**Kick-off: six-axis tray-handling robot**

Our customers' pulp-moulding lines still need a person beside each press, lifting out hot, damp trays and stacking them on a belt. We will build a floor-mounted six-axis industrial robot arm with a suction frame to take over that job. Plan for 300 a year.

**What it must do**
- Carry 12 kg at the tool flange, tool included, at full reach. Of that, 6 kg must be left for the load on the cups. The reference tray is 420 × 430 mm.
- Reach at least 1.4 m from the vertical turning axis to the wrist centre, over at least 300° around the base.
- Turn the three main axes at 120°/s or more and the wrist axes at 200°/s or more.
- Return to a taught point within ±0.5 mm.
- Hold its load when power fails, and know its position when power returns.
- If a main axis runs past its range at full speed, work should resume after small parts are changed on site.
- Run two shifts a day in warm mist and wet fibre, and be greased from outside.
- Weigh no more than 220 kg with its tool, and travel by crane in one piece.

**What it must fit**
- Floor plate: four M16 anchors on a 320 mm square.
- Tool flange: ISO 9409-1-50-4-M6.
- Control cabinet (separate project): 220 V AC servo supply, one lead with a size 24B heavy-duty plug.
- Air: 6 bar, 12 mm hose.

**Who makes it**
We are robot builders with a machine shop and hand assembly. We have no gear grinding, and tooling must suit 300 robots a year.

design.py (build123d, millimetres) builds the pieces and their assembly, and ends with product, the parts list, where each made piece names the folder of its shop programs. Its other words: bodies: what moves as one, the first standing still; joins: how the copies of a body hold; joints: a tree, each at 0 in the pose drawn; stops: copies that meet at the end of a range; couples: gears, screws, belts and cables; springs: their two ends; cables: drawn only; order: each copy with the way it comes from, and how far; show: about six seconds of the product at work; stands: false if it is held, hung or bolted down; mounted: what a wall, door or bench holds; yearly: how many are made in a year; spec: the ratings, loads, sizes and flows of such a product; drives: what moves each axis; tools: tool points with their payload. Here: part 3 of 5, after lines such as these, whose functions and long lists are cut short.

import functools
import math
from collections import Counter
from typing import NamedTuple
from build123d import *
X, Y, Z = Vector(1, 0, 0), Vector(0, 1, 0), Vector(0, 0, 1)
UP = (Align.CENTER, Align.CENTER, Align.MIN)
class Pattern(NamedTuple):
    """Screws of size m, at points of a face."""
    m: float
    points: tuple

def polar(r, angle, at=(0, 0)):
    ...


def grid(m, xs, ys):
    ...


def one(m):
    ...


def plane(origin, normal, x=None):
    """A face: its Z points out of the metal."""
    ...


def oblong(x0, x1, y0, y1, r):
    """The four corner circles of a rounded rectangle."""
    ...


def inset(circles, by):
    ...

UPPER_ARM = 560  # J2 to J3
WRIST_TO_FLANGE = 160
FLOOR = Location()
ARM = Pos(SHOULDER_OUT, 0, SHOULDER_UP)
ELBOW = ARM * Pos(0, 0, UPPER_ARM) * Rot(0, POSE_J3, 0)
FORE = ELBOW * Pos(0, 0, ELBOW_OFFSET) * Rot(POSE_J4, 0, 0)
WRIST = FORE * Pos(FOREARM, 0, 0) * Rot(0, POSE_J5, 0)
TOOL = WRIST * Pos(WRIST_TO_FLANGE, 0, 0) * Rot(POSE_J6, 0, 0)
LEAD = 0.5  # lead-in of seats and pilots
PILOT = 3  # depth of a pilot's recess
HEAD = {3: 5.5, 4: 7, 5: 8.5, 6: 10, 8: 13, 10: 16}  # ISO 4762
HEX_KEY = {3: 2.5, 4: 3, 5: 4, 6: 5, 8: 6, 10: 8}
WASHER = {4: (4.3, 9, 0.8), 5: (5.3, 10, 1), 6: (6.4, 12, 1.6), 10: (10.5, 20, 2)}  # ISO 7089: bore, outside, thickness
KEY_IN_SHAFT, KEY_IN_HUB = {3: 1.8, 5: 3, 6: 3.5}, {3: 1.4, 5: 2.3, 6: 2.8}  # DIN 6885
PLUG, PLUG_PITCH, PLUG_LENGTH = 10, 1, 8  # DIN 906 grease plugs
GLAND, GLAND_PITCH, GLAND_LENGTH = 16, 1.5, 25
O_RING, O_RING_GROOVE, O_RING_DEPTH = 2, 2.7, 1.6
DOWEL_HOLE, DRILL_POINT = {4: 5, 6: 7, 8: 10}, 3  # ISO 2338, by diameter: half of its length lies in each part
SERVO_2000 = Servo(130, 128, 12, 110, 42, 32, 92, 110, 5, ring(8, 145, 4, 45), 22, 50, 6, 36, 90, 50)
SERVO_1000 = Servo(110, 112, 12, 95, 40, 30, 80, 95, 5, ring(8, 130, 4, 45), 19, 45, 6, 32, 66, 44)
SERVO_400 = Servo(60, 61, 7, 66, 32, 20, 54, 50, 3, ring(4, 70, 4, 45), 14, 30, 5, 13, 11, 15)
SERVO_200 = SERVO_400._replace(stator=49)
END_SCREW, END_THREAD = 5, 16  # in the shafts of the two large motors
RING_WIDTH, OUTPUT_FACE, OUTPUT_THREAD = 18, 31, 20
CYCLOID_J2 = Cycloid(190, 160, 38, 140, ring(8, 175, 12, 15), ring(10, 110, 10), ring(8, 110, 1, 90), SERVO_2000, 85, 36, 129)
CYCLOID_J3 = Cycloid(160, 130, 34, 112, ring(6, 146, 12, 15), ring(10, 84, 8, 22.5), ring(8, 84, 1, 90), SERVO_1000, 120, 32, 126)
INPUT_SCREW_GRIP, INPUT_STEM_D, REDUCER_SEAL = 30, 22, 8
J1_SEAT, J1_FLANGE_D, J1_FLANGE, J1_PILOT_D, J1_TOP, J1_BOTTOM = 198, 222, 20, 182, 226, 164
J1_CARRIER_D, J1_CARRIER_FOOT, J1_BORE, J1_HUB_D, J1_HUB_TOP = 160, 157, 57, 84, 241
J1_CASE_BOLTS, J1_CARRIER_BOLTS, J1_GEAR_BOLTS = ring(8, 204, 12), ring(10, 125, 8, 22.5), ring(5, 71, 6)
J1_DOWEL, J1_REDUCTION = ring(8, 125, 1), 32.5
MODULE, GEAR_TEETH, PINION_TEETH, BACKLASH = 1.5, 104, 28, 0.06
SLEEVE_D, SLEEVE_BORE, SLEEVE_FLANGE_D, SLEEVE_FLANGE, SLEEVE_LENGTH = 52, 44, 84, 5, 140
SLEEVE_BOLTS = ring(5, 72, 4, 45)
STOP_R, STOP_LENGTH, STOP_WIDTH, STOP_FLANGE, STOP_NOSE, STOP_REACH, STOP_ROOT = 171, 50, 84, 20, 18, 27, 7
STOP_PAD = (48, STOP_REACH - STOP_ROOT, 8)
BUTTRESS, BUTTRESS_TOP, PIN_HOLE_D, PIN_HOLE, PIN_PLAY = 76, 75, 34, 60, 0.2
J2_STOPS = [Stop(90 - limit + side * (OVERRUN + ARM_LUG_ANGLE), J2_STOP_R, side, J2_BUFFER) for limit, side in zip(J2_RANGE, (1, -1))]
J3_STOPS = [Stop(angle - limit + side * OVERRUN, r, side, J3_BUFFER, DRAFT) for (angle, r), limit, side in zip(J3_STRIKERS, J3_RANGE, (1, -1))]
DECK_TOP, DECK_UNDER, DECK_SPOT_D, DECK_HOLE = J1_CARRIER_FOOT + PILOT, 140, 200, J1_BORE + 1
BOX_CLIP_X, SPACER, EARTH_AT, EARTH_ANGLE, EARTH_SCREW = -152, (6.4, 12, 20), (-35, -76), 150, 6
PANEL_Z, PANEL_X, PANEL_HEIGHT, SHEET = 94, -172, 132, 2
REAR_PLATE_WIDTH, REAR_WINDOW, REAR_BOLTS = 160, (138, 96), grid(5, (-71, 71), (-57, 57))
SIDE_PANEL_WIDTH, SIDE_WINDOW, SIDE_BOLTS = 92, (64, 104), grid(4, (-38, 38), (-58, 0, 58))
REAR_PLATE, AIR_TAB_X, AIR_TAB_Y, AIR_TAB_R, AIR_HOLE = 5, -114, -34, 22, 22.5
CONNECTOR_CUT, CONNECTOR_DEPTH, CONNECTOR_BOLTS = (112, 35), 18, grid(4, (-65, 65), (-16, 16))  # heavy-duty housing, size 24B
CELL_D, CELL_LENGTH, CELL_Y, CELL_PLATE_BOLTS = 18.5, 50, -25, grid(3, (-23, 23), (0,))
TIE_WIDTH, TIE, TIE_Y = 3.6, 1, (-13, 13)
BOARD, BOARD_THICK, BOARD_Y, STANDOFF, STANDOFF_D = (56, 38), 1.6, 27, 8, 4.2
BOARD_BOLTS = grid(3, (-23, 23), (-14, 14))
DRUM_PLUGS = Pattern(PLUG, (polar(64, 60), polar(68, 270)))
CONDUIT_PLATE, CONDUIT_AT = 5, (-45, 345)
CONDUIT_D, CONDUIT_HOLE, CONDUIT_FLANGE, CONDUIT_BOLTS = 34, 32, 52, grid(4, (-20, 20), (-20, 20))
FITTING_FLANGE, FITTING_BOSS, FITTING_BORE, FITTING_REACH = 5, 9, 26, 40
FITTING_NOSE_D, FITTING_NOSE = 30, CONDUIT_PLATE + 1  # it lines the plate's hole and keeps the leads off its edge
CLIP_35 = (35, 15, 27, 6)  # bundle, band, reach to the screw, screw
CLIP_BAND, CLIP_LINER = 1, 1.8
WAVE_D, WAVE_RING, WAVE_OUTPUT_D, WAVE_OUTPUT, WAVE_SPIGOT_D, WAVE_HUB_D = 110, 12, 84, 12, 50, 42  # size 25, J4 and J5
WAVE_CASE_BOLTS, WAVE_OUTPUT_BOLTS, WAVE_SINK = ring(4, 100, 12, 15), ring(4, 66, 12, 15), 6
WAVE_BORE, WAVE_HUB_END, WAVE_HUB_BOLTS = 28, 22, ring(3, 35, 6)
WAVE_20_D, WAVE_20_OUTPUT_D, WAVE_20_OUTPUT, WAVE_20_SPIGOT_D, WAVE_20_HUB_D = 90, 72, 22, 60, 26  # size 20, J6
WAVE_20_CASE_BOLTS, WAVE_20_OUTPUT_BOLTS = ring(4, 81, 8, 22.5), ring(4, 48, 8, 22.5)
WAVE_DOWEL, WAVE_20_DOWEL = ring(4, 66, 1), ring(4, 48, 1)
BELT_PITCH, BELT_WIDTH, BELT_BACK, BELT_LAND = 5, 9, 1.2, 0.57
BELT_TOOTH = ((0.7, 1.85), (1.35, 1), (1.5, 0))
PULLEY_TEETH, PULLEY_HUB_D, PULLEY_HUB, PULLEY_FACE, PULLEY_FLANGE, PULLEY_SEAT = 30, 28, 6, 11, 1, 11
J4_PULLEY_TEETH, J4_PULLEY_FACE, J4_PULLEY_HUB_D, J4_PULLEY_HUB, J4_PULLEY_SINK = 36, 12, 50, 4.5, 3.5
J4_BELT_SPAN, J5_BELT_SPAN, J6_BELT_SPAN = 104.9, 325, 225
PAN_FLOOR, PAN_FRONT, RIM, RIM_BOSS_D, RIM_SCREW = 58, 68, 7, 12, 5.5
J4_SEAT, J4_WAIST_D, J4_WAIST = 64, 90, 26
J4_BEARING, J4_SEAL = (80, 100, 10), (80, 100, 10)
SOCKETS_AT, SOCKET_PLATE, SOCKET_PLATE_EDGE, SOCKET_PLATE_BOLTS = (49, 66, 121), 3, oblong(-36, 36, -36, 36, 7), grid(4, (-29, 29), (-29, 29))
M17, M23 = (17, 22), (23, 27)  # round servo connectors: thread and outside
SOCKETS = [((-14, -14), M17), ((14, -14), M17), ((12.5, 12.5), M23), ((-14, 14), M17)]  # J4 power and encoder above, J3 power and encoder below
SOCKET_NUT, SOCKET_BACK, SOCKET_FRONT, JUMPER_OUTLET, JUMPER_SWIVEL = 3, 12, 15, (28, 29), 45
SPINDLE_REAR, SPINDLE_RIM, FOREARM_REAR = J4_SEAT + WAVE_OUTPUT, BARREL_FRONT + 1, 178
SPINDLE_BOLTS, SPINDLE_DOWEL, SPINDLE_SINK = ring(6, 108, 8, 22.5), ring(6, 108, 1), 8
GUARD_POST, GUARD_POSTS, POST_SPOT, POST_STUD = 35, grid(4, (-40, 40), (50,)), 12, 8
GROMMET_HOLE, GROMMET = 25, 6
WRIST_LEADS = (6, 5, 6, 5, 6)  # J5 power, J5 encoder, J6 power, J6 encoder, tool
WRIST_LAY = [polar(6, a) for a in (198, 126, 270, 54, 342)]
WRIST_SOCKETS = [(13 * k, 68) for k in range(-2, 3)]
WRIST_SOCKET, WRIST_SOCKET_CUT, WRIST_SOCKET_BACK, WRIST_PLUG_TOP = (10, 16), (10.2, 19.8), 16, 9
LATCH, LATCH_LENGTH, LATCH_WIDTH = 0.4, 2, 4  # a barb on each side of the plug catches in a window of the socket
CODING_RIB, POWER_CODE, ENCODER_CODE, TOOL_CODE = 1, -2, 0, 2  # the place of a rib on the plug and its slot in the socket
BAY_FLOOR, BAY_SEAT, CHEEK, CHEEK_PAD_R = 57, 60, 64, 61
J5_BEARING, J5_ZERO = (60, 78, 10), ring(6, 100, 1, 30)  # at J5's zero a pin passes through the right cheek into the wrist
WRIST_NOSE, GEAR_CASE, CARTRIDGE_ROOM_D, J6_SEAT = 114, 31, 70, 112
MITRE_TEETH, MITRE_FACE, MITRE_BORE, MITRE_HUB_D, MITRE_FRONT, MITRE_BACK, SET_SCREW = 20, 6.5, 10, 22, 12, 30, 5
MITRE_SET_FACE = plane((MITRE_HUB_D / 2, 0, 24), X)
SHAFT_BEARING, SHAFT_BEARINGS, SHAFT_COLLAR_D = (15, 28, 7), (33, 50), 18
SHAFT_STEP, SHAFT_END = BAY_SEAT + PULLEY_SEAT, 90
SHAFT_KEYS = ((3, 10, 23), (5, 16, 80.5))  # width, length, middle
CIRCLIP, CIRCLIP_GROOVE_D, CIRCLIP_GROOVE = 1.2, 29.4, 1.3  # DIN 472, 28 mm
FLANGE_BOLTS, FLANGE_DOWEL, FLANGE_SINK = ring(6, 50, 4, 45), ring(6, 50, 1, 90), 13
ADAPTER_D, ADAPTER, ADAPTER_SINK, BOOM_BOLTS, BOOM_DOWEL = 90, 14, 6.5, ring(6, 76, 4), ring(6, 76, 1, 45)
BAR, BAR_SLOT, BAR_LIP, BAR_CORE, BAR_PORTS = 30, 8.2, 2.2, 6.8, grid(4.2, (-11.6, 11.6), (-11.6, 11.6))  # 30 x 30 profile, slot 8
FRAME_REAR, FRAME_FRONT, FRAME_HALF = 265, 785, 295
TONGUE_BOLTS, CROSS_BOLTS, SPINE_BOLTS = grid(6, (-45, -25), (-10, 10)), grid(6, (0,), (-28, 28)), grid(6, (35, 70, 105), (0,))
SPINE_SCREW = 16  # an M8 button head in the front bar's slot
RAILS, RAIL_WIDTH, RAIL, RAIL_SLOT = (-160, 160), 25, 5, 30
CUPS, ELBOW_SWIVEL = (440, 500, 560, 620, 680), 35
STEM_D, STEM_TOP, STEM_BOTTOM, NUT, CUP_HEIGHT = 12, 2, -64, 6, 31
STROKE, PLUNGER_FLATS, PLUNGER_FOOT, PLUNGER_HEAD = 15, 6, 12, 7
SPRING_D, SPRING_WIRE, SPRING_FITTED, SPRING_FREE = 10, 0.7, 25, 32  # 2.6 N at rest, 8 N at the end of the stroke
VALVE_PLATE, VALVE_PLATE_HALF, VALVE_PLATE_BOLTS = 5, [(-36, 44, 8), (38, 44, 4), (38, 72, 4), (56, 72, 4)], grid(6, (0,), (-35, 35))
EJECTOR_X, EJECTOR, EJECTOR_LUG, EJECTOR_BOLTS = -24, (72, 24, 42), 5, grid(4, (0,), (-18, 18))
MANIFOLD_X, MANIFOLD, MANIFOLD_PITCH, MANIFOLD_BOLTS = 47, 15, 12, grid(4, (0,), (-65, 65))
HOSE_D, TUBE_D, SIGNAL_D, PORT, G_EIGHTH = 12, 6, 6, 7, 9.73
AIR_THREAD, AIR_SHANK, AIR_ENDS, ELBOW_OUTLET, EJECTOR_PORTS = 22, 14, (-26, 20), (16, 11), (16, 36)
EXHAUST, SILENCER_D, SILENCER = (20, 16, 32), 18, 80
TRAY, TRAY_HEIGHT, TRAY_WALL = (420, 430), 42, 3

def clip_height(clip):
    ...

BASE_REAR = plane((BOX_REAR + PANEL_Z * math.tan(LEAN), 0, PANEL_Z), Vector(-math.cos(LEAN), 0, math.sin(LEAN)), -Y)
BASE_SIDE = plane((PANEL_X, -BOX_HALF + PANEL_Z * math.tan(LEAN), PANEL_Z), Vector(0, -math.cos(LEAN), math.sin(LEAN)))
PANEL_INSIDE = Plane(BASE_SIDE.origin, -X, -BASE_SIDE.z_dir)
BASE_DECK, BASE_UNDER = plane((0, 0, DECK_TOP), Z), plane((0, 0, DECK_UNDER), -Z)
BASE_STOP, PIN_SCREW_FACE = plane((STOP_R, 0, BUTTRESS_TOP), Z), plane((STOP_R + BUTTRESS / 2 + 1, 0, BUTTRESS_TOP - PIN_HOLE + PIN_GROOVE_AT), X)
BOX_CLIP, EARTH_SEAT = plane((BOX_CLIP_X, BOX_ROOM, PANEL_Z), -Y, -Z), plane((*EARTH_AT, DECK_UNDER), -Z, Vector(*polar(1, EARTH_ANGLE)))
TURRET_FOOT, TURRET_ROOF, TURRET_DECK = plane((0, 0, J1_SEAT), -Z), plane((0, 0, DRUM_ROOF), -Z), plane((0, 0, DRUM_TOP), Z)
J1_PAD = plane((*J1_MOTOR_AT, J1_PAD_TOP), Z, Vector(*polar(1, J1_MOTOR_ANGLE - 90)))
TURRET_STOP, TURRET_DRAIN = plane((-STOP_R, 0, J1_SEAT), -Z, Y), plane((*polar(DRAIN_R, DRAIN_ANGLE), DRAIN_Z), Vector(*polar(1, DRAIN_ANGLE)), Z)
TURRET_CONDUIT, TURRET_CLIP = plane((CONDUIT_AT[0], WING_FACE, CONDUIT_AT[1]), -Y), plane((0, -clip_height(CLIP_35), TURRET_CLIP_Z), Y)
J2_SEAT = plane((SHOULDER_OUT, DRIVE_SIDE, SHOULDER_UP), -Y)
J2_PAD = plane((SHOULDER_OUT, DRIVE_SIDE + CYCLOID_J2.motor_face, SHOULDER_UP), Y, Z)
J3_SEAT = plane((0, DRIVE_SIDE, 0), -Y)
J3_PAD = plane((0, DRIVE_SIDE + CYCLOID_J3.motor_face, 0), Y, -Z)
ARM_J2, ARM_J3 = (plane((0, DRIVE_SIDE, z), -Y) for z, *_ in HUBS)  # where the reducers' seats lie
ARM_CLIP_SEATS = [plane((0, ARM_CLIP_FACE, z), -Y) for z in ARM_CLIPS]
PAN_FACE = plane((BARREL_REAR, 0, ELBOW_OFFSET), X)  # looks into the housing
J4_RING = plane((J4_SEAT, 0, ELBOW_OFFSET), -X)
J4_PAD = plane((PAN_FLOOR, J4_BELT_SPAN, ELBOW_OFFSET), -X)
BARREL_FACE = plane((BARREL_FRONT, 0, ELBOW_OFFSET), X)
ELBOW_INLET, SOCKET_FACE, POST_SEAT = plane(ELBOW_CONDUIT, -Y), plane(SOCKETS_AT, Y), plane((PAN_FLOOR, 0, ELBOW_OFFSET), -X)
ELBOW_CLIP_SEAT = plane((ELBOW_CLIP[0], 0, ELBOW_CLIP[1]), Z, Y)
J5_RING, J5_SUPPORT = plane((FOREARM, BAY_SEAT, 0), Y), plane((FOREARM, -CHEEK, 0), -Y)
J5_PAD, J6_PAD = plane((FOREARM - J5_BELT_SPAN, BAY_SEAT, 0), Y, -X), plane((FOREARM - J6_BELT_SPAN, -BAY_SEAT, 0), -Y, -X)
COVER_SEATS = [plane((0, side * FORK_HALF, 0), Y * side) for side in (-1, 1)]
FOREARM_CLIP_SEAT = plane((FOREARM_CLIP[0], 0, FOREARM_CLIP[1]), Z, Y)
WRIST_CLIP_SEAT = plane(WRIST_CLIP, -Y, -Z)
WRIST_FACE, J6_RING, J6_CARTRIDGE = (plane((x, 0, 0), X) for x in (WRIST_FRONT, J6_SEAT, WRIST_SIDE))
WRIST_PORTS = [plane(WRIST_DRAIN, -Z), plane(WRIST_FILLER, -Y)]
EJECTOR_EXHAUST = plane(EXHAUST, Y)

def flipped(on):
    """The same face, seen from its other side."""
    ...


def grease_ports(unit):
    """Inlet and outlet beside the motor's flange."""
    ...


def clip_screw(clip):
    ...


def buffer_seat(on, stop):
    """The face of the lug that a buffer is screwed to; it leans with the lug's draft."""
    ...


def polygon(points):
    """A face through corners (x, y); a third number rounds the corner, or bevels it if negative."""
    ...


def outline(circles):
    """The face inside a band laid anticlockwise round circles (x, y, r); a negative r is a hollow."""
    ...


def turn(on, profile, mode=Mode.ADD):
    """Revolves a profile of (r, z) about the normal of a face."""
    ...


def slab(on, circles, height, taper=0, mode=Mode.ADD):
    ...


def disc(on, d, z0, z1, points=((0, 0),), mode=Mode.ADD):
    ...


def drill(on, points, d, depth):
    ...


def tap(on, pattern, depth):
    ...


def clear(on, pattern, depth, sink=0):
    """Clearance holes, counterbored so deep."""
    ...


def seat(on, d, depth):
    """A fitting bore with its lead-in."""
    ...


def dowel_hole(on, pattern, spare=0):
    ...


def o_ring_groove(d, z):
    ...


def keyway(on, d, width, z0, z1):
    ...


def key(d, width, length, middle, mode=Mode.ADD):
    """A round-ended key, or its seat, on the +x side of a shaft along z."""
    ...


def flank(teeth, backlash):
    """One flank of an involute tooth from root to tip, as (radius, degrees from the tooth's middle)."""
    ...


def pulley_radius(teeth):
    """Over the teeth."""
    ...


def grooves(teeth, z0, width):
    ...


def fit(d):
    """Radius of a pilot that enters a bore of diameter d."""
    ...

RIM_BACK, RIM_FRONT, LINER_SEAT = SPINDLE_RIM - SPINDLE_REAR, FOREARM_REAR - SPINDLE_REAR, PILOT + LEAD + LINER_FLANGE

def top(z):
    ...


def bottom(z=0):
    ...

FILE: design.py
def make_j1_carrier():
    r, low, high, hub = fit(J1_CARRIER_D), J1_CARRIER_FOOT - J1_SEAT, J1_TOP - J1_SEAT, J1_HUB_D / 2 + 0.1
    with BuildPart() as carrier:
        turn(Plane.XY, [(J1_BORE / 2, low, -1), (r, low, -LEAD), (r, -16.1), (r - 8, -16.1), (r - 8, 8.1), (r, 8.1), (r, high, -1), (hub, high), (hub, 18.1), (hub + 4, 18.1), (hub + 4, 7.9), (J1_BORE / 2, 7.9)])
        tap(bottom(low), J1_CARRIER_BOLTS, 22)
        dowel_hole(bottom(low), J1_DOWEL)
    return carrier.part


def make_j1_input():
    r, high = fit(J1_HUB_D), J1_HUB_TOP - J1_SEAT
    with BuildPart() as hub:
        turn(Plane.XY, [(J1_BORE / 2, 8), (r + 4, 8), (r + 4, 18), (r, 18), (r, high, -LEAD), (J1_BORE / 2, high)])
        tap(top(high), J1_GEAR_BOLTS, 12)
    return hub.part


def make_cycloid_case(unit):
    r, bore, nose = fit(unit.pilot_d), unit.output_d / 2 + 0.3, OUTPUT_FACE - 5
    with BuildPart() as case:
        turn(Plane.XY, [(bore, -unit.depth), (r, -unit.depth, -1), (r, 0), (unit.d / 2, 0, -1), (unit.d / 2, RING_WIDTH, -1), (r - 1, RING_WIDTH), (r - 1, nose, -1), (bore, nose), (bore, 8), (bore - 8, 8), (bore - 8, -14), (bore, -14)])
        o_ring_groove(unit.pilot_d, -REDUCER_SEAL)
        clear(top(RING_WIDTH), unit.case_bolts, RING_WIDTH)
    return case.part


def make_cycloid_output(unit):
    r, sleeve = fit(unit.output_d), unit.gear_d / 2 + 1
    with BuildPart() as output:
        turn(Plane.XY, [(sleeve, -unit.depth), (r, -unit.depth, -1), (r, -14.1), (r - 8, -14.1), (r - 8, 8.1), (r, 8.1), (r, OUTPUT_FACE, -LEAD), (0, OUTPUT_FACE), (0, 3), (INPUT_STEM_D / 2 + 0.1, 3), (INPUT_STEM_D / 2 + 0.1, -26), (sleeve, -26)])
        tap(top(OUTPUT_FACE), unit.output_bolts, OUTPUT_THREAD)
        dowel_hole(top(OUTPUT_FACE), unit.dowel)
    return output.part


def make_cycloid_input(unit):
    """On the motor's shaft, in the motor's coordinates."""
    motor, end = unit.motor, unit.motor_face - 5
    with BuildPart() as gear:
        turn(Plane.XY, [(motor.shaft_d / 2, motor.shoulder, -LEAD), (unit.gear_d / 2, motor.shoulder, -1), (unit.gear_d / 2, motor.shaft + 6, -2), (INPUT_STEM_D / 2, motor.shaft + 6), (INPUT_STEM_D / 2, end, -1),
                        (0, end), (0, motor.shaft + 1), (motor.shaft_d / 2, motor.shaft + 1)])
        keyway(Plane.XY, motor.shaft_d, motor.key, motor.shoulder, motor.shaft)
        clear(top(end), one(END_SCREW), end, end - motor.shaft - INPUT_SCREW_GRIP)
    return gear.part


def make_wave_ring():
    r = WAVE_OUTPUT_D / 2 + 0.1
    with BuildPart() as outer:
        turn(Plane.XY, [(r, -WAVE_RING), (fit(WAVE_D), -WAVE_RING, -LEAD), (fit(WAVE_D), 0, -LEAD), (r, 0), (r, -2), (r + 3, -5), (r, -8)])
        clear(Plane.XY, WAVE_CASE_BOLTS, WAVE_RING)
    return outer.part


def make_wave_output():
    r, hub, back, end = WAVE_OUTPUT_D / 2, WAVE_HUB_D / 2 + 0.1, 2 - WAVE_RING, WAVE_OUTPUT + PILOT
    with BuildPart() as output:
        turn(Plane.XY, [(hub, back), (r, back, -LEAD), (r, -8), (r + 3, -5), (r, -2), (r, WAVE_OUTPUT, -LEAD), (fit(WAVE_SPIGOT_D), WAVE_OUTPUT), (fit(WAVE_SPIGOT_D), end, -LEAD),
                        (WAVE_BORE / 2, end), (WAVE_BORE / 2, 8.1), (hub + 5, 8.1), (hub + 5, -0.1), (hub, -0.1)])
        clear(bottom(back), WAVE_OUTPUT_BOLTS, WAVE_OUTPUT - back, WAVE_SINK)
        dowel_hole(top(WAVE_OUTPUT), WAVE_DOWEL)
    return output.part


def make_wave_hollow_input():
    r = fit(WAVE_HUB_D)
    with BuildPart() as generator:
        turn(Plane.XY, [(WAVE_BORE / 2, -WAVE_HUB_END), (r, -WAVE_HUB_END, -LEAD), (r, 0), (r + 5, 0), (r + 5, 8), (WAVE_BORE / 2, 8)])
        tap(bottom(-WAVE_HUB_END), WAVE_HUB_BOLTS, 8)
    return generator.part


def make_wave_shaft_input():
    r, motor = fit(WAVE_HUB_D), SERVO_400
    with BuildPart() as generator:
        turn(Plane.XY, [(0, -motor.shaft), (fit(motor.shaft_d), -motor.shaft, -LEAD), (fit(motor.shaft_d), -PULLEY_SEAT), (r, -PULLEY_SEAT, -LEAD), (r, 0), (r + 5, 0), (r + 5, 8), (0, 8)])
        key(motor.shaft_d, motor.key, motor.shaft - 14, -motor.shaft / 2 - 5)
    return generator.part


def make_wave_20_ring():
    r = WAVE_20_OUTPUT_D / 2 + 0.1
    with BuildPart() as outer:
        turn(Plane.XY, [(WAVE_20_HUB_D / 2 + 0.1, 0), (fit(WAVE_20_D), 0, -LEAD), (fit(WAVE_20_D), WAVE_RING, -LEAD), (r, WAVE_RING), (r, 9), (r + 1.5, 7), (r, 5), (r, 2.9), (WAVE_20_HUB_D / 2 + 0.1, 2.9)])
        clear(top(WAVE_RING), WAVE_20_CASE_BOLTS, WAVE_RING)
    return outer.part


def make_wave_20_output():
    r, step = WAVE_20_OUTPUT_D / 2, WAVE_20_OUTPUT - PILOT - 1
    with BuildPart() as output:
        turn(Plane.XY, [(25.1, 3), (r, 3), (r, 5), (r + 1.5, 7), (r, 9), (r, step, -LEAD), (fit(WAVE_20_SPIGOT_D), step), (fit(WAVE_20_SPIGOT_D), WAVE_20_OUTPUT, -LEAD), (0, WAVE_20_OUTPUT), (0, 10.1), (25.1, 10.1)])
        tap(top(WAVE_20_OUTPUT), WAVE_20_OUTPUT_BOLTS, 10)
        dowel_hole(top(WAVE_20_OUTPUT), WAVE_20_DOWEL)
    return output.part


def make_wave_20_input():
    low, floor, d = SHAFT_STEP + 1 - J6_SEAT, SHAFT_END + 2 - J6_SEAT, SERVO_200.shaft_d
    with BuildPart() as generator:
        turn(Plane.XY, [(d / 2, low, -LEAD), (WAVE_20_HUB_D / 2, low, -LEAD), (WAVE_20_HUB_D / 2, 3), (25, 3), (25, 10), (0, 10), (0, floor), (d / 2, floor)])
        keyway(Plane.XY, d, SERVO_200.key, low, floor)
    return generator.part


# ---- Bought: belts, pulleys and mitre gears


class Belt(NamedTuple):
    """Round a pulley at the origin and one at span along x."""
    teeth_1: int
    teeth_2: int
    span: float

    @property
    def shape(self):
        r1, r2 = (n * BELT_PITCH / (2 * math.pi) for n in self[:2])
        a = math.asin((r1 - r2) / self.span)
        return r1, r2, a, self.span * math.cos(a)

    @property
    def teeth(self):
        r1, r2, a, run = self.shape
        return round((2 * run + r1 * (math.pi + 2 * a) + r2 * (math.pi - 2 * a)) / BELT_PITCH)

    @property
    def phases(self):
        """The turn of each pulley that brings its grooves to the belt's teeth."""
        r1, r2, a, run = self.shape
        first = math.pi / 2 - a + BELT_PITCH / 2 / r1, math.pi / 2 - a - (BELT_PITCH / 2 - run) % BELT_PITCH / r2
        return [Rot(0, 0, math.degrees(t) % (360 / n)) for t, n in zip(first, self[:2])]

    def point(self, s, h):
        """The place s along the loop and h outside the pitch line."""
        r1, r2, a, run = self.shape
        arc = r2 * (math.pi - 2 * a)
        if s < run:
            return (r1 + h) * math.sin(a) + s * math.cos(a), (r1 + h) * math.cos(a) - s * math.sin(a)
        if s < run + arc:
            return polar(r2 + h, math.degrees(math.pi / 2 - a - (s - run) / r2), (self.span, 0))
        if s < 2 * run + arc:
            return self.span + (r2 + h) * math.sin(a) - (s - run - arc) * math.cos(a), -(r2 + h) * math.cos(a) - (s - run - arc) * math.sin(a)
        return polar(r1 + h, math.degrees(a - math.pi / 2 - (s - 2 * run - arc) / r1))


J4_BELT, J5_BELT, J6_BELT = Belt(J4_PULLEY_TEETH, PULLEY_TEETH, J4_BELT_SPAN), Belt(PULLEY_TEETH, PULLEY_TEETH, J5_BELT_SPAN), Belt(PULLEY_TEETH, PULLEY_TEETH, J6_BELT_SPAN)


def make_belt(belt):
    tooth = [(-u, depth) for u, depth in BELT_TOOTH[::-1]] + list(BELT_TOOTH)
    inside = [belt.point((k + 0.5) * BELT_PITCH + u, -BELT_LAND + 0.04 - depth) for k in range(belt.teeth) for u, depth in tooth]
    r1, r2, _, _ = belt.shape
    with BuildPart() as band:
        back = outline([(0, 0, r1 + BELT_BACK), (belt.span, 0, r2 + BELT_BACK)])
        extrude(top(-BELT_WIDTH / 2) * Face(back.outer_wire(), [Wire.make_polygon(inside)]), amount=BELT_WIDTH, dir=Z)
    return band.part


PULLEY_SET_SCREWS = ((plane((PULLEY_HUB_D / 2, 0, PULLEY_HUB / 2), X), SERVO_400.shaft_d / 2 + SERVO_400.key - KEY_IN_SHAFT[SERVO_400.key]), (plane((0, PULLEY_HUB_D / 2, PULLEY_HUB / 2), Y), fit(SERVO_400.shaft_d)))


def make_pulley():
    r, face = pulley_radius(PULLEY_TEETH), PULLEY_HUB + PULLEY_FLANGE
    end = face + PULLEY_FACE + PULLEY_FLANGE
    with BuildPart() as pulley:
        disc(Plane.XY, 2 * r, face, face + PULLEY_FACE)
        grooves(PULLEY_TEETH, face, PULLEY_FACE)
        disc(Plane.XY, PULLEY_HUB_D, 0, PULLEY_HUB)
        for z in (PULLEY_HUB, end - PULLEY_FLANGE):
            disc(Plane.XY, 2 * r + 5, z, z + PULLEY_FLANGE)
        seat(bottom(), SERVO_400.shaft_d, end)
        keyway(Plane.XY, SERVO_400.shaft_d, SERVO_400.key, 0, end)
        for on, _ in PULLEY_SET_SCREWS:
            tap(on, one(4), PULLEY_HUB_D / 2 - 5)
    return pulley.part


def make_mitre_gear():
    """Its pitch cone's apex is the origin."""
    pitch, c = MODULE * MITRE_TEETH / 2, math.sqrt(0.5)
    toe, virtual = 1 - MITRE_FACE * c / pitch, MITRE_TEETH / c
    half = [(r * math.cos(math.radians(a)) - MODULE * virtual / 2, r * math.sin(math.radians(a))) for r, a in flank(virtual, 2 * BACKLASH)[1:]]
    half = [(-1.6 * MODULE, half[0][1]), *half]
    heel = [Vector(pitch + h * c, w, pitch - h * c) for h, w in half + [(h, -w) for h, w in half[::-1]]]
    root = pitch - 1.25 * MODULE * c, pitch + 1.25 * MODULE * c
    with BuildPart() as gear:
        turn(Plane.XY, [(0, MITRE_FRONT), (root[0] * (toe - 0.09), MITRE_FRONT), (root[0] * (toe - 0.02), root[1] * (toe - 0.02)), (root[0] * 1.02, root[1] * 1.02), (MITRE_HUB_D / 2, 19.5), (MITRE_HUB_D / 2, MITRE_BACK, -LEAD), (0, MITRE_BACK)])
        with PolarLocations(0, MITRE_TEETH):
            add(Solid.make_loft([Wire.make_polygon(heel), Wire.make_polygon([p * toe for p in heel])], ruled=True))
        seat(top(MITRE_BACK), MITRE_BORE, MITRE_BACK)
        keyway(Plane.XY, MITRE_BORE, SHAFT_KEYS[0][0], 0, MITRE_BACK)
        tap(MITRE_SET_FACE, one(4), MITRE_HUB_D / 2 - 4)
    return gear.part


# ---- Bought: bearings, seals and fasteners


def make_bearing_ring(size, outer):
    """Balls run in the groove of each ring."""
    d, od, width = size
    middle, ball = (d + od) / 4, (od - d) / 4
    r0, r1 = (middle + 0.3 * ball, od / 2) if outer else (d / 2, middle - 0.3 * ball)
    with BuildPart() as race:
        turn(Plane.XY, [(r0, 0, -0.3), (r1, 0, -0.3), (r1, width, -0.3), (r0, width, -0.3)])
        with Locations((0, 0, width / 2)):
            Torus(middle, 0.52 * ball, mode=Mode.SUBTRACT)
    return race.part


def make_bearing_balls(size):
    d, od, width = size
    middle, ball = (d + od) / 4, (od - d) / 4
    with BuildPart() as balls:
        turn(top(width / 2), [(middle - 0.17 * ball, -0.2 * ball), (middle + 0.17 * ball, -0.2 * ball), (middle + 0.17 * ball, 0.6 * ball), (middle - 0.17 * ball, 0.6 * ball)])
        with Locations((0, 0, width / 2)):
            with PolarLocations(middle, 24):
                Sphere(ball / 2)
    return balls.part


def make_small_bearing(outer):
    d, od, width = SHAFT_BEARING
    r0, r1 = (d / 2 + 2.2, od / 2) if outer else (d / 2, d / 2 + 2.1)
    with BuildPart() as race:
        turn(Plane.XY, [(r0, 0), (r1, 0, -0.3 * outer), (r1, width, -0.3 * outer), (r0, width)])
    return race.part


def make_shaft_seal(size):
    """The air side lies on z = 0."""
    d, od, w = size
    case = [(0.93, 0), (1, 0.1), (1, 0.9), (0.93, 1), (0.76, 1), (0.72, 0.95), (0.72, 0.28)]
    lip = [(0.3, 0.28), (0.25, 0.42), (0.4, 0.6), (0.4, 0.74), (0.3, 0.95), (0.23, 0.95), (0, 0.72), (0.205, 0.28), (0.22, 0)]
    with BuildPart() as seal:
        turn(Plane.XY, [(d / 2 + a * (od - d) / 2, b * w) for a, b in case] + [(d / 2 + a * w, b * w) for a, b in lip])
    return seal.part


def make_o_ring(bore):
    with BuildPart() as cord:
        Torus((bore + O_RING) / 2, O_RING / 2)
    return cord.part


def hexagon(on, flats, z0, z1, mode=Mode.ADD):
    with BuildSketch(on.offset(z0)) as shape:
        RegularPolygon(flats / 2, 6, major_radius=False)
    extrude(shape.sketch, amount=z1 - z0, mode=mode)


@functools.cache
def make_cap_screw(m, length):
    with BuildPart() as screw:
        turn(Plane.XY, [(0, -length), (m / 2, -length, -min(0.12 * m, 0.6)), (m / 2, 0), (HEAD[m] / 2, 0), (HEAD[m] / 2, m, -0.09 * m), (0, m)])
        hexagon(Plane.XY, HEX_KEY[m], 0.45 * m, m, Mode.SUBTRACT)
    return screw.part


def make_button_screw():
    with BuildPart() as screw:
        turn(Plane.XY, [(0, -SPINE_SCREW), (4, -SPINE_SCREW, -0.6), (4, 0), (7, 0), (7, 1.5, 2), (2.9, 4.4), (0, 4.4)])
        hexagon(Plane.XY, 5, 1.8, 4.4, Mode.SUBTRACT)
    return screw.part


@functools.cache
def make_ring(bore, d, thickness):
    """Washers, shims, round nuts, springs and the spacer."""
    with BuildPart() as washer:
        disc(Plane.XY, d, 0, thickness)
        drill(top(thickness), [(0, 0)], bore, thickness)
    return washer.part


def make_set_screw(m=4, length=SET_SCREW):
    with BuildPart() as screw:
        turn(Plane.XY, [(0, -length), (m / 2, -length, -LEAD), (m / 2, 0), (0, 0)])
        hexagon(Plane.XY, m / 2, -(m + 1) / 2, 0, Mode.SUBTRACT)
    return screw.part


def make_grease_plug():
    with BuildPart() as plug:
        turn(Plane.XY, [(0, -PLUG_LENGTH), (PLUG / 2, -PLUG_LENGTH, -LEAD), (PLUG / 2, 0, -LEAD), (0, 0)])
        hexagon(Plane.XY, 5, -4, 0, Mode.SUBTRACT)
    return plug.part

def make_zero_plug():
    """It shuts the hole of J5's zero pin."""
    with BuildPart() as plug:
        disc(Plane.XY, J5_ZERO.m, -8, 0)
        disc(Plane.XY, 9, 0, 1.5)
    return plug.part


def make_key(width, length):
    with BuildPart() as part:
        key(2 * KEY_IN_SHAFT[width], width, length, 0)
    return part.part


def make_tube(d, bore, length):
    """Dowels, standoffs and cells."""
    with BuildPart() as tube:
        turn(Plane.XY, [(bore / 2, 0), (d / 2, 0, -0.3), (d / 2, length, -0.3), (bore / 2, length)])
    return tube.part


def make_dowel(d):
    return make_tube(d, 0, 2 * DOWEL_HOLE[d])


def make_stop_pad():
    with BuildPart() as pad:
        Box(*STOP_PAD, align=UP)
    return pad.part


def make_guard_post():
    with BuildPart() as post:
        hexagon(Plane.XY, 7, 0, GUARD_POST)
        disc(Plane.XY, GUARD_POSTS.m, -POST_STUD, 0)
        tap(top(GUARD_POST), one(GUARD_POSTS.m), POST_STUD + 2)
    return post.part


def make_circlip():
    r = CIRCLIP_GROOVE_D / 2
    with BuildPart() as clip:
        disc(Plane.XY, 2 * r, 0, CIRCLIP)
        drill(top(CIRCLIP), [(0, -0.6)], 2 * r - 4.6, CIRCLIP)
        disc(Plane.XY, 4.6, 0, CIRCLIP, [(side * 4.7, 3.5 - r) for side in (-1, 1)])
        drill(top(CIRCLIP), [(side * 4.7, 3.5 - r) for side in (-1, 1)], 2, CIRCLIP)
        with Locations((0, -r)):
            Box(5.4, 12, 3 * CIRCLIP, mode=Mode.SUBTRACT)
    return clip.part


def make_thin_nut():
    with BuildPart() as nut:
        hexagon(Plane.XY, 18, 0, NUT)
        turn(Plane.XY, [(STEM_D / 2, 0), (10.5, 0, -1.4), (10.5, NUT, -1.4), (STEM_D / 2, NUT)], Mode.INTERSECT)
    return nut.part


def make_slot_nut():
    """It lies under the lips of a slot that runs along z and opens to +x."""
    lip = BAR / 2 - BAR_LIP
    with BuildPart() as nut:
        extrude(polygon([(lip, -7.9), (lip, -3.9), (lip + 1.5, -3.9), (lip + 1.5, 3.9), (lip, 3.9), (lip, 7.9), (10.1, 7.9), (7.5, 5.3), (7.5, -5.3), (10.1, -7.9)]), amount=9, both=True)
        tap(plane((BAR / 2, 0, 0), X), one(6), BAR / 2)
    return nut.part


# ---- Bought: wiring and air


def make_p_clip(clip):
    d, width, reach, m = clip
    r = clip_height(clip)
    with BuildPart() as band:
        disc(plane((0, 0, r), Y), 2 * r, -width / 2, width / 2)
        extrude(polygon([(0, -width / 2), (reach + m + 1, -width / 2, 4), (reach + m + 1, width / 2, 4), (0, width / 2)]), amount=2 * CLIP_BAND)
        drill(plane((0, width / 2, r), Y), [(0, 0)], d, width)
        clear(top(2 * CLIP_BAND), clip_screw(clip), 2 * CLIP_BAND)
    return band.part


def make_cable_tie():
    """Round both cells and their bracket."""
    r = CELL_D / 2
    loop = lambda t: outline([(r, r, r + t), (-r, r, r + t), (-CELL_D + 0.01, -SHEET + 0.01, 0.02 + t), (CELL_D - 0.01, -SHEET + 0.01, 0.02 + t)])
    with BuildPart() as tie:
        extrude(Plane.XZ * loop(TIE), amount=TIE_WIDTH / 2, both=True)
        with Locations((0, 0, CELL_D)):
            Box(6, 6, 4, align=UP)
        extrude(Plane.XZ * loop(0), amount=TIE_WIDTH, both=True, mode=Mode.SUBTRACT)
    return tie.part


TERMINAL, TERMINAL_D, TERMINAL_NECK, TERMINAL_BARREL_D, TERMINAL_BARREL, TERMINAL_SLEEVE_D, TERMINAL_SLEEVE = 1, 12, 13, 5.6, 6.2, 6.7, 13.5
TERMINAL_ROOT = plane((TERMINAL_NECK, 0, TERMINAL_BARREL_D / 2), X)


def make_earth_terminal():
    barrel = TERMINAL_ROOT.offset(TERMINAL_BARREL - 0.8)
    with BuildPart() as terminal:
        disc(Plane.XY, TERMINAL_D, 0, TERMINAL)
        Box(TERMINAL_NECK - 0.2, 0.85 * TERMINAL_BARREL_D, TERMINAL, align=(Align.MIN, Align.CENTER, Align.MIN))
        drill(top(TERMINAL), [(0, 0)], WASHER[EARTH_SCREW][0], TERMINAL)
        disc(barrel, TERMINAL_BARREL_D, -TERMINAL_BARREL, 0)
        drill(barrel, [(0, 0)], TERMINAL_BARREL_D - 2 * TERMINAL, TERMINAL_BARREL)
    return terminal.part


def make_terminal_sleeve():
    bore, r = TERMINAL_BARREL_D / 2 + 0.03, TERMINAL_SLEEVE_D / 2
    with BuildPart() as sleeve:
        turn(TERMINAL_ROOT, [(bore, 0), (r, 0), (r, TERMINAL_SLEEVE, 0.2), (bore, TERMINAL_SLEEVE)])
    return sleeve.part


def make_gland():
    with BuildPart() as gland:
        hexagon(Plane.XY, 19, 0, 3.5)
        turn(Plane.XY, [(0, -8), (GLAND / 2, -8), (GLAND / 2, 0), (7.6, 0), (7.6, 5.5), (10.6, 5.5), (10.6, GLAND_LENGTH, 4), (0, GLAND_LENGTH)])
        drill(top(GLAND_LENGTH), [(0, 0)], 10, GLAND_LENGTH + 8)
    return gland.part


def make_base_connector():
    w, h = CONNECTOR_CUT[0] / 2, CONNECTOR_CUT[1] / 2
    with BuildPart() as housing:
        slab(Plane.XY, oblong(-70, 70, -21.5, 21.5, 5), 5)
        slab(Plane.XY, oblong(-60, 60, -21.5, 21.5, 6), 29)
        slab(top(12), oblong(-w, w, -h, h, 3), 17, mode=Mode.SUBTRACT)
        slab(top(-CONNECTOR_DEPTH), oblong(-w + 2, w - 2, -h + 1, h - 1, 3), CONNECTOR_DEPTH + 26)
        for side in (-1, 1):  # the two latches
            lever = [(side * 34, 18, 7), (side * 52, 40, 4), (side * 32, 42, 5)][::side]
            for y in (-21.5, 23.5):
                slab(plane((0, y, 0), -Y), lever, 2)
        clear(top(5), CONNECTOR_BOLTS, 5)
    return housing.part


def make_conduit_socket():
    a = CONDUIT_FLANGE / 2
    with BuildPart() as flange:
        slab(Plane.XY, oblong(-a, a, -a, a, 6), FITTING_FLANGE)
        disc(Plane.XY, CONDUIT_HOLE + 8, 0, FITTING_BOSS)
        tap(top(FITTING_BOSS), one(CONDUIT_HOLE), FITTING_BOSS)
        clear(top(FITTING_FLANGE), CONDUIT_BOLTS, FITTING_FLANGE)
    return flange.part


def make_conduit_end():
    r, bore, cuff = CONDUIT_D / 2 + 3.5, FITTING_BORE / 2, CONDUIT_D / 2 + 0.3
    with BuildPart() as end:
        turn(Plane.XY, [(bore, -FITTING_NOSE, 1.5), (FITTING_NOSE_D / 2, -FITTING_NOSE), (FITTING_NOSE_D / 2, 0), (CONDUIT_HOLE / 2, 0), (CONDUIT_HOLE / 2, FITTING_BOSS), (r - 1, FITTING_BOSS),
                        (r - 1, FITTING_REACH - 14), (r + 1, FITTING_REACH - 12), (r + 1, FITTING_REACH, -2), (cuff, FITTING_REACH), (cuff, FITTING_REACH - 6), (bore, FITTING_REACH - 6)])
    return end.part


def make_panel_socket(thread, d):
    """It is fitted from behind: its flange bears on z = 0."""
    with BuildPart() as body:
        disc(Plane.XY, thread - 1, -SOCKET_BACK, 0)
        disc(Plane.XY, d, -SOCKET_NUT, 0)
        disc(Plane.XY, thread, 0, SOCKET_FRONT)
    return body.part


def make_jumper_plug(thread, d):
    """Its outlet points to +x."""
    (reach, rise), r, foot = JUMPER_OUTLET, d / 2, SOCKET_PLATE + SOCKET_NUT + 1
    with BuildPart() as plug:
        turn(Plane.XY, [(thread / 2, foot), (r, foot, -LEAD), (r, rise - 9), (r - 2, rise - 8), (r - 2, rise + 9, 5), (0, rise + 9), (0, SOCKET_FRONT), (thread / 2, SOCKET_FRONT)])
        turn(plane((0, 0, rise), X), [(0, 0), (6.5, 0), (6.5, reach - 10), (7.5, reach - 10), (7.5, reach, -1), (0, reach)])
    return plug.part


def make_wrist_socket(code):
    """Two ears snap through the guard, whose inner face is z = 0."""
    (width, height), edge = WRIST_SOCKET, WRIST_SOCKET_CUT[1] / 2 - 0.1
    ear = [(height / 2 - 1, -12), (edge, -12), (edge, -1), (edge + 1, -1), (edge + 1, 0), (edge, 0), (edge, SHEET), (edge + 0.6, SHEET), (edge - 0.2, 2 * SHEET), (edge - 0.8, 2 * SHEET), (edge - 0.8, -10), (height / 2 - 1, -10)]
    with BuildPart() as body:
        extrude(Plane.YZ * polygon(ear), amount=2.5, both=True)
        mirror(about=Plane.XZ)
        slab(top(-WRIST_SOCKET_BACK), oblong(-width / 2, width / 2, -height / 2, height / 2, 0.5), WRIST_SOCKET_BACK + 2 * SHEET)
        Box(width - 2, height - 2, 4 * SHEET, mode=Mode.SUBTRACT)
        Box(width, LATCH_WIDTH + 0.4, LATCH_LENGTH + 0.1, align=UP, mode=Mode.SUBTRACT)
        with Locations((code, height / 2 - 1)):
            Box(CODING_RIB + 0.2, CODING_RIB, 4 * SHEET, mode=Mode.SUBTRACT)
    return body.part


def make_wrist_plug(code):
    width, height = WRIST_SOCKET
    side = width / 2 - 1
    with BuildPart() as plug:
        Box(width - 2, height - 2, 4 * SHEET)
        with Locations((code, height / 2 - 1)):
            Box(CODING_RIB, CODING_RIB, 4 * SHEET)
        extrude(Plane.XZ * polygon([(-side, 0), (side, 0), (side + LATCH, LATCH_LENGTH), (-side - LATCH, LATCH_LENGTH)]), amount=LATCH_WIDTH / 2, both=True)
        slab(top(2 * SHEET), oblong(-width / 2, width / 2, -height / 2, height / 2, 0.5), WRIST_PLUG_TOP - 2 * SHEET)
    return plug.part


def make_grommet():
    r = GROMMET_HOLE / 2
    with BuildPart() as grommet:
        turn(Plane.XY, [(0, -2.5), (r + 1.5, -2.5, -1.5), (r + 1.5, 0), (r, 0), (r, SHEET), (r + 3.5, SHEET), (r + 3.5, SHEET + GROMMET, 2), (0, SHEET + GROMMET)])
        for d, at in zip(WRIST_LEADS, WRIST_LAY):
            drill(top(SHEET + GROMMET), [at], d, 2 * GROMMET)
    return grommet.part


def make_conduit_tie():
    with BuildPart() as tie:
        disc(Plane.XY, CONDUIT_D + 2 * TIE, -TIE_WIDTH / 2, TIE_WIDTH / 2)
        with Locations((CONDUIT_D / 2 + 2, 0)):
            Box(4, 6, 6)
        drill(top(TIE_WIDTH), [(0, 0)], CONDUIT_D, 2 * TIE_WIDTH)
    return tie.part


def make_air_inlet():
    """The shop's hose is pushed in at -z, the robot's at +z."""
    with BuildPart() as union:
        disc(Plane.XY, AIR_THREAD - 2, *AIR_ENDS)
        disc(Plane.XY, AIR_THREAD, -AIR_SHANK, 0)
        hexagon(Plane.XY, 27, 0, 6)
        for on in (bottom(AIR_ENDS[0]), top(AIR_ENDS[1])):
            drill(on, [(0, 0)], HOSE_D, 20)
            drill(on, [(0, 0)], 9, 30)
    return union.part


def make_panel_nut():
    with BuildPart() as nut:
        hexagon(Plane.XY, 27, 0, 5)
        drill(top(5), [(0, 0)], AIR_THREAD, 5)
    return nut.part


def make_ejector():
    """Air enters at -x, vacuum leaves at +x; the valve's and the switch's socket is above the air inlet, also facing -x."""
    length, width, height = EJECTOR
    with BuildPart() as ejector:
        slab(Plane.XY, oblong(-length / 2, length / 2, -width / 2, width / 2, 3), height - 12)
        slab(Plane.XY, oblong(-12, length / 2 - 4, -width / 2 + 1, width / 2 - 1, 3), height)
        slab(Plane.XY, oblong(-7, 7, -24, 24, 5), EJECTOR_LUG)
        for side, d, z in ((-1, HOSE_D, EJECTOR_PORTS[0]), (1, TUBE_D + 2, MANIFOLD / 2), (-1, SIGNAL_D, EJECTOR_PORTS[1])):
            x = -12 if d == SIGNAL_D else side * length / 2
            disc(plane((x, 0, z), X * side), d + 5, -1, PORT)
            drill(plane((x + side * PORT, 0, z), X * side), [(0, 0)], d, PORT - 1)
            if d != SIGNAL_D:
                drill(plane((x + side, 0, z), X * side), [(0, 0)], 3, length / 2 + 1 - side * EXHAUST[0])
        disc(Plane.XY, 6, 5, EXHAUST[2] + 3, [(EXHAUST[0], 0)], Mode.SUBTRACT)
        disc(EJECTOR_EXHAUST, SILENCER_D, -PORT, 0)
        drill(EJECTOR_EXHAUST, [(0, 0)], 5, EXHAUST[1])
        tap(EJECTOR_EXHAUST, one(G_EIGHTH), PORT + 2)
        clear(top(EJECTOR_LUG), EJECTOR_BOLTS, EJECTOR_LUG)
    return ejector.part


def make_silencer():
    r = SILENCER_D / 2
    with BuildPart() as silencer:
        turn(Plane.XY, [(3, -PORT), (G_EIGHTH / 2, -PORT), (G_EIGHTH / 2, 0), (r, 0), (r, SILENCER / 3), (r - 3, SILENCER, 2), (3, SILENCER)])
    return silencer.part


CUP_COUNT = len(RAILS) * len(CUPS)
MANIFOLD_PORTS = [(k - (CUP_COUNT - 1) / 2) * MANIFOLD_PITCH for k in range(CUP_COUNT)]


def make_manifold():
    with BuildPart() as manifold:
        Box(MANIFOLD, 2 * MANIFOLD_BOLTS.points[1][1] + 12, MANIFOLD, align=UP)
        drill(plane((0, MANIFOLD_PORTS[-1] + 4, MANIFOLD / 2), Y), [(0, 0)], 8, 2 * MANIFOLD_PORTS[-1] + 8)
        for side, d, ports in ((1, TUBE_D, MANIFOLD_PORTS), (-1, TUBE_D + 2, [0])):
            on = plane((side * MANIFOLD / 2, 0, MANIFOLD / 2), X * side)
            disc(on, d + 4, 0, PORT, [(y, 0) for y in ports])
            drill(on.offset(PORT), [(y, 0) for y in ports], d, PORT + MANIFOLD / 2)
        clear(top(MANIFOLD), MANIFOLD_BOLTS, MANIFOLD)
    return manifold.part


STEM_LENGTH = STEM_TOP - STEM_BOTTOM
GUIDE_FOOT, GUIDE_TOP = PLUNGER_FOOT + SPRING_FITTED, STEM_LENGTH - PLUNGER_HEAD


def make_cup_stem():
    """The threaded guide of a sprung holder."""
    with BuildPart() as stem:
        disc(Plane.XY, STEM_D, GUIDE_FOOT, GUIDE_TOP)
        hexagon(Plane.XY, PLUNGER_FLATS, GUIDE_FOOT, GUIDE_TOP, Mode.SUBTRACT)
    return stem.part


def make_cup_plunger():
    """Its head rests on the guide; its shoulder ends the stroke."""
    with BuildPart() as plunger:
        hexagon(Plane.XY, 14, 0, PLUNGER_FOOT)
        disc(Plane.XY, SPRING_D - 2, PLUNGER_FOOT, GUIDE_FOOT - STROKE)
        hexagon(Plane.XY, 2 * fit(PLUNGER_FLATS), PLUNGER_FOOT, GUIDE_TOP)
        hexagon(Plane.XY, 10, GUIDE_TOP, STEM_LENGTH)
        drill(bottom(), [(0, 0)], G_EIGHTH, 9)
        drill(top(STEM_LENGTH), [(0, 0)], 5, 6)
        drill(top(STEM_LENGTH), [(0, 0)], 3.5, STEM_LENGTH)
    return plunger.part


def make_cup_fitting():
    with BuildPart() as fitting:
        hexagon(Plane.XY, 14, -5, 0)
        disc(Plane.XY, G_EIGHTH, 0, 7.5)
        disc(Plane.XY, 8, -11, 0)
        drill(top(7.5), [(0, 0)], 3.5, 19)
    return fitting.part


def make_cup():
    outside = [(6, -5), (6, -11), (13.8, -16.6), (13.8, -17.9), (9.6, -23.5), (15, -CUP_HEIGHT)]
    with BuildPart() as cup:
        turn(Plane.XY, outside + [(r - 2, z) for r, z in outside[::-1]])
    return cup.part


def make_tube_elbow():
    """Its outlet points to -x."""
    reach, height = ELBOW_OUTLET
    with BuildPart() as elbow:
        disc(Plane.XY, 5, -4, 0)
        hexagon(Plane.XY, 10, 0, 4)
        turn(Plane.XY, [(0, 4), (4.9, 4), (4.9, height + 6, 3), (0, height + 6)])
        disc(plane((0, 0, height), -X), 9, 0, reach)
        drill(bottom(-4), [(0, 0)], 2.5, height + 5)
        drill(plane((-reach, 0, height), -X), [(0, 0)], TUBE_D, reach)
    return elbow.part


def make_tray():
    w, h = TRAY[0] / 2, TRAY[1] / 2
    with BuildPart() as tray:
        for wall, mode in ((0, Mode.ADD), (TRAY_WALL, Mode.SUBTRACT)):
            with BuildPart(mode=Mode.PRIVATE) as form:
                slab(top(-TRAY_HEIGHT), inset(oblong(-w, w, -h, h, 18), wall), TRAY_HEIGHT - wall, 10)
                for across, half in ((Y, h), (-Y, h), (X, w), (-X, w)):  # notches between the feet
                    for u in (-75, 75):
                        notch = [(u - 36 - wall, -30 - wall), (u + 36 + wall, -30 - wall), (u + 42 + wall, 1), (u - 42 - wall, 1)]
                        extrude(Plane(across * half, Z.cross(across), across) * polygon(notch), amount=-32 - wall, mode=Mode.SUBTRACT)
            add(form.part, mode=mode)
    return tray.part


# ---- Where the pieces sit


def at_face(link, face, z=0):
    return link * face.location * Pos(0, 0, z)


def spread(place, pattern):
    return [place * Pos(x, y) for x, y in pattern.points]


def along(link, axis, at=0):
    """On one of a link's own axes."""
    return at_face(link, plane((0, 0, 0), axis), at)


OVER = Rot(180, 0, 0)
J1_UNIT, J2_UNIT = Pos(0, 0, J1_SEAT), at_face(FLOOR, J2_SEAT)
J3_UNIT, J3_OUTPUT = at_face(ELBOW, J3_SEAT), at_face(ARM * Pos(0, 0, UPPER_ARM), J3_SEAT)
J4_UNIT, J4_OUTPUT = at_face(ELBOW, J4_RING) * OVER, along(FORE, X, J4_SEAT)
J5_UNIT, J5_OUTPUT = at_face(FORE, J5_RING) * OVER, along(WRIST, -Y, -BAY_SEAT)
J6_UNIT, J6_OUTPUT = at_face(WRIST, J6_RING), along(TOOL, X, J6_SEAT - WRIST_TO_FLANGE)

J1_MOTOR, J2_MOTOR, J3_MOTOR = at_face(FLOOR, J1_PAD) * OVER, at_face(FLOOR, J2_PAD) * OVER, at_face(ELBOW, J3_PAD) * OVER
J4_MOTOR, J5_MOTOR, J6_MOTOR = at_face(ELBOW, J4_PAD), at_face(FORE, J5_PAD), at_face(FORE, J6_PAD)
J1_ROTOR = J1_MOTOR * Rot(0, 0, 180 / PINION_TEETH)
J4_ROTOR, J5_ROTOR, J6_ROTOR = J4_MOTOR * J4_BELT.phases[1], J5_MOTOR * J5_BELT.phases[1], J6_MOTOR * J6_BELT.phases[1]
J4_LOOP, J5_LOOP, J6_LOOP = (motor * Pos(-belt.span, 0, 0) for motor, belt in ((J4_MOTOR, J4_BELT), (J5_MOTOR, J5_BELT), (J6_MOTOR, J6_BELT)))
J4_INPUT = J4_LOOP * Pos(0, 0, PAN_FLOOR - J4_SEAT) * J4_BELT.phases[0]
J4_WHEEL = J4_INPUT * Pos(0, 0, WAVE_HUB_END - PILOT)
J5_INPUT, CROSS_WHEEL = J5_LOOP * J5_BELT.phases[0], J6_LOOP * J6_BELT.phases[0]
PULLEYS = [shaft * Pos(0, 0, PULLEY_SEAT) for shaft in (J4_ROTOR, J5_ROTOR, J6_ROTOR, J5_INPUT, CROSS_WHEEL)]

CARTRIDGES = [along(WRIST, -Y), along(WRIST, X)]
CROSS_SHAFT = CROSS_WHEEL * Pos(0, 0, -BAY_SEAT)
CROSS_TURN = Plane(CARTRIDGES[0]).x_dir.get_signed_angle(Plane(CROSS_SHAFT).x_dir, Plane(CROSS_SHAFT).z_dir)
J6_SHAFT = at_face(WRIST, plane((0, 0, 0), X, -Y)) * Rot(0, 0, 180 / MITRE_TEETH - CROSS_TURN)
MITRE_SHAFTS = [CROSS_SHAFT, J6_SHAFT]
MITRE_SET_DEPTH = (MITRE_BORE - MITRE_HUB_D) / 2 + SHAFT_KEYS[0][0] - KEY_IN_SHAFT[3] + SET_SCREW  # its tip bears on the key

CENTRE_GEAR = Pos(0, 0, J1_HUB_TOP - PILOT)
PINION = J1_ROTOR * Pos(0, 0, SERVO_2000.shoulder)
SPINDLE, J4_RACE, J5_RACE = along(FORE, X, SPINDLE_REAR), at_face(ELBOW, BARREL_FACE, -J4_BEARING[2] - J4_SEAL[2] - 2), at_face(FORE, J5_SUPPORT, -J5_BEARING[2])
J3_PLUGS = [J3_MOTOR * Pos(0, 0, 2 * z) * OVER for _, z in SERVO_1000.sockets]  # swivelled to the rear
STOP_BLOCK, STOP_PIN = at_face(FLOOR, TURRET_STOP), at_face(FLOOR, BASE_STOP, -PIN_HOLE)
STOP_PADS = [at_face(STOP_BLOCK, plane((side * STOP_NOSE / 2, 0, (STOP_ROOT + STOP_REACH) / 2), X * side)) for side in (-1, 1)]
BUFFERS = [at_face(link, buffer_seat(on, stop)) for link, on, stops in ((FLOOR, J2_SEAT, J2_STOPS), (ARM, ARM_J3, J3_STOPS)) for stop in stops]
GREASE_PLUGS = [*spread(at_face(FLOOR, TURRET_DECK), DRUM_PLUGS), *spread(at_face(FLOOR, J2_PAD), grease_ports(CYCLOID_J2)), *spread(at_face(ELBOW, J3_PAD), grease_ports(CYCLOID_J3)),
                *(at_face(WRIST, port) for port in WRIST_PORTS), at_face(FLOOR, TURRET_DRAIN)]
BUSHES = [Pos(0, 0, DECK_UNDER - SLEEVE_FLANGE), Pos(0, 0, DECK_UNDER + SLEEVE_LENGTH) * OVER]
SOCKET_PANEL, GUARD, INNER_CLIP = at_face(ELBOW, SOCKET_FACE), at_face(ELBOW, POST_SEAT, GUARD_POST), at_face(FORE, WRIST_CLIP_SEAT)
PANEL_SOCKETS, GUARD_SOCKETS = [SOCKET_PANEL * Pos(at) for at, _ in SOCKETS], [GUARD * Pos(at) for at in WRIST_SOCKETS]
JUMPER_PLUGS = [at * Rot(0, 0, math.copysign(JUMPER_SWIVEL, y)) for at, ((_, y), _) in zip(PANEL_SOCKETS, SOCKETS)]
SOCKET_NUTS = {size: [SOCKET_PANEL * Pos(*at, SOCKET_PLATE) for at, its in SOCKETS if its == size] for size in (M17, M23)}
LARGE_CLIPS, SMALL_CLIPS = [at_face(ARM, face) for face in ARM_CLIP_SEATS], [at_face(ELBOW, ELBOW_CLIP_SEAT), at_face(FORE, FOREARM_CLIP_SEAT)]
HARNESS_CLIPS, EARTH = [at_face(FLOOR, BOX_CLIP, SPACER[2]), at_face(FLOOR, TURRET_CLIP)], at_face(FLOOR, EARTH_SEAT, WASHER[EARTH_SCREW][2])
SIDE_COVERS, REAR_COVER = [at_face(FORE, face) for face in COVER_SEATS], at_face(ELBOW, flipped(PAN_FACE))
TURRET_FITTING, ELBOW_FITTING = at_face(FLOOR, TURRET_CONDUIT, CONDUIT_PLATE), at_face(ELBOW, ELBOW_INLET)
CONDUIT_TIE = plane((-20, -225, 245), Vector(0.45, -0.35, -0.8).normalized(), Vector(-0.35, -0.45, 0)).location

CONNECTOR = at_face(FLOOR, BASE_REAR, REAR_PLATE)
AIR_INLET = CONNECTOR * Pos(AIR_TAB_X, AIR_TAB_Y)
BATTERY_BOARD, BATTERY_BRACKET = (at_face(FLOOR, PANEL_INSIDE, STANDOFF - SHEET) * Pos(0, y) for y in (BOARD_Y, CELL_Y))
CELLS = [BATTERY_BRACKET * Pos(side * CELL_D / 2, CELL_LENGTH / 2, SHEET + CELL_D / 2) * Rot(90, 0, 0) for side in (-1, 1)]

FLANGE = along(TOOL, X)
DOWELS = [(FLANGE, 0, FLANGE_DOWEL), (FLANGE, ADAPTER, BOOM_DOWEL), (SPINDLE, RIM_FRONT, SPINDLE_DOWEL),
          (FLOOR, J1_CARRIER_FOOT, J1_DOWEL), (J2_UNIT, OUTPUT_FACE, CYCLOID_J2.dowel), (J3_OUTPUT, OUTPUT_FACE, CYCLOID_J3.dowel),
          (J4_OUTPUT, WAVE_OUTPUT, WAVE_DOWEL), (J5_OUTPUT, WAVE_OUTPUT, WAVE_DOWEL), (J6_OUTPUT, WAVE_20_OUTPUT, WAVE_20_DOWEL)]  # each clocks one piece on the next
CORNERS = [TOOL * Pos(x, y) * Rot(0, 0, 90 * k) for k, (x, y) in enumerate(grid(8, (FRAME_REAR, FRAME_FRONT), (-FRAME_HALF, FRAME_HALF)).points)]
FRAME_MIDDLE, VALVE_Y = (FRAME_REAR + FRAME_FRONT) / 2, -100
CROSS_BARS = [at_face(TOOL, plane((x, 0, 0), Y)) for x in (FRAME_REAR, FRAME_FRONT)]
CUP_RAILS = [TOOL * Pos(FRAME_MIDDLE, y, -BAR / 2 - RAIL) for y in RAILS]
STEMS = [TOOL * Pos(x, y, STEM_BOTTOM) for y in RAILS for x in CUPS]
TUBE_ELBOWS = [TOOL * Pos(x, y, STEM_TOP) * Rot(0, 0, math.copysign(ELBOW_SWIVEL, y)) for y in RAILS for x in CUPS]
BOOM_PLATES = [TOOL * Pos(FRAME_REAR, 0) * side * Pos(0, 0, BAR / 2) for side in (OVER, Location())]
VALVES = TOOL * Pos(FRAME_REAR, VALVE_Y, BAR / 2)
EJECTOR_SEAT, MANIFOLD_SEAT = (VALVES * Pos(x, 0, VALVE_PLATE) for x in (EJECTOR_X, MANIFOLD_X))

SLOT_NUTS = [*(at_face(TOOL, plane((x, y, 0), Y, -Z)) for x in (FRAME_FRONT, FRAME_REAR) for y in RAILS), *(at_face(TOOL, plane((FRAME_REAR, VALVE_Y + y, 0), Y, Z)) for _, y in VALVE_PLATE_BOLTS.points),
             *(at_face(plate, plane((x, y, -BAR / 2), slot, Z)) for bolts, slot in ((CROSS_BOLTS, Y), (SPINE_BOLTS, X)) for plate in BOOM_PLATES for x, y in bolts.points)]


class Screws(NamedTuple):
    """Cap screws of one job: their body, the faces that they clamp, their pattern and length, and whether they have washers."""
    body: str
    faces: list
    pattern: Pattern
    length: int
    washer: bool = False

    @property
    def name(self):
        return f"Screw M{self.pattern.m}x{self.length}"

    @property
    def seats(self):
        return [place for face in self.faces for place in spread(face, self.pattern)]

    @property
    def places(self):
        return above(WASHER[self.pattern.m][2], *self.seats) if self.washer else self.seats


def above(z, *places):
    return [place * Pos(0, 0, z) for place in places]


def under(z, *places):
    return [place * Pos(0, 0, -z) * OVER for place in places]


# Class 12.9; every screw, set screw and nut goes in with medium thread-locker.
SCREWS = {
    "J1 carrier": Screws("base", [at_face(FLOOR, BASE_UNDER)], J1_CARRIER_BOLTS, 35),
    "J1 sleeve": Screws("base", [at_face(FLOOR, BASE_UNDER, SLEEVE_FLANGE)], SLEEVE_BOLTS, 12),
    "box clip": Screws("base", above(2 * CLIP_BAND, HARNESS_CLIPS[0]), clip_screw(CLIP_35), 30, True),
    "earth": Screws("base", above(TERMINAL, EARTH), one(EARTH_SCREW), 12, True),
    "connector plate": Screws("base", [CONNECTOR], REAR_BOLTS, 12),
    "connector": Screws("base", above(5, CONNECTOR), CONNECTOR_BOLTS, 10),
    "battery panel": Screws("base", [at_face(FLOOR, BASE_SIDE, SHEET)], SIDE_BOLTS, 10),
    "battery board": Screws("base", above(BOARD_THICK, BATTERY_BOARD), BOARD_BOLTS, 6),
    "battery bracket": Screws("base", above(SHEET, BATTERY_BRACKET), CELL_PLATE_BOLTS, 6),
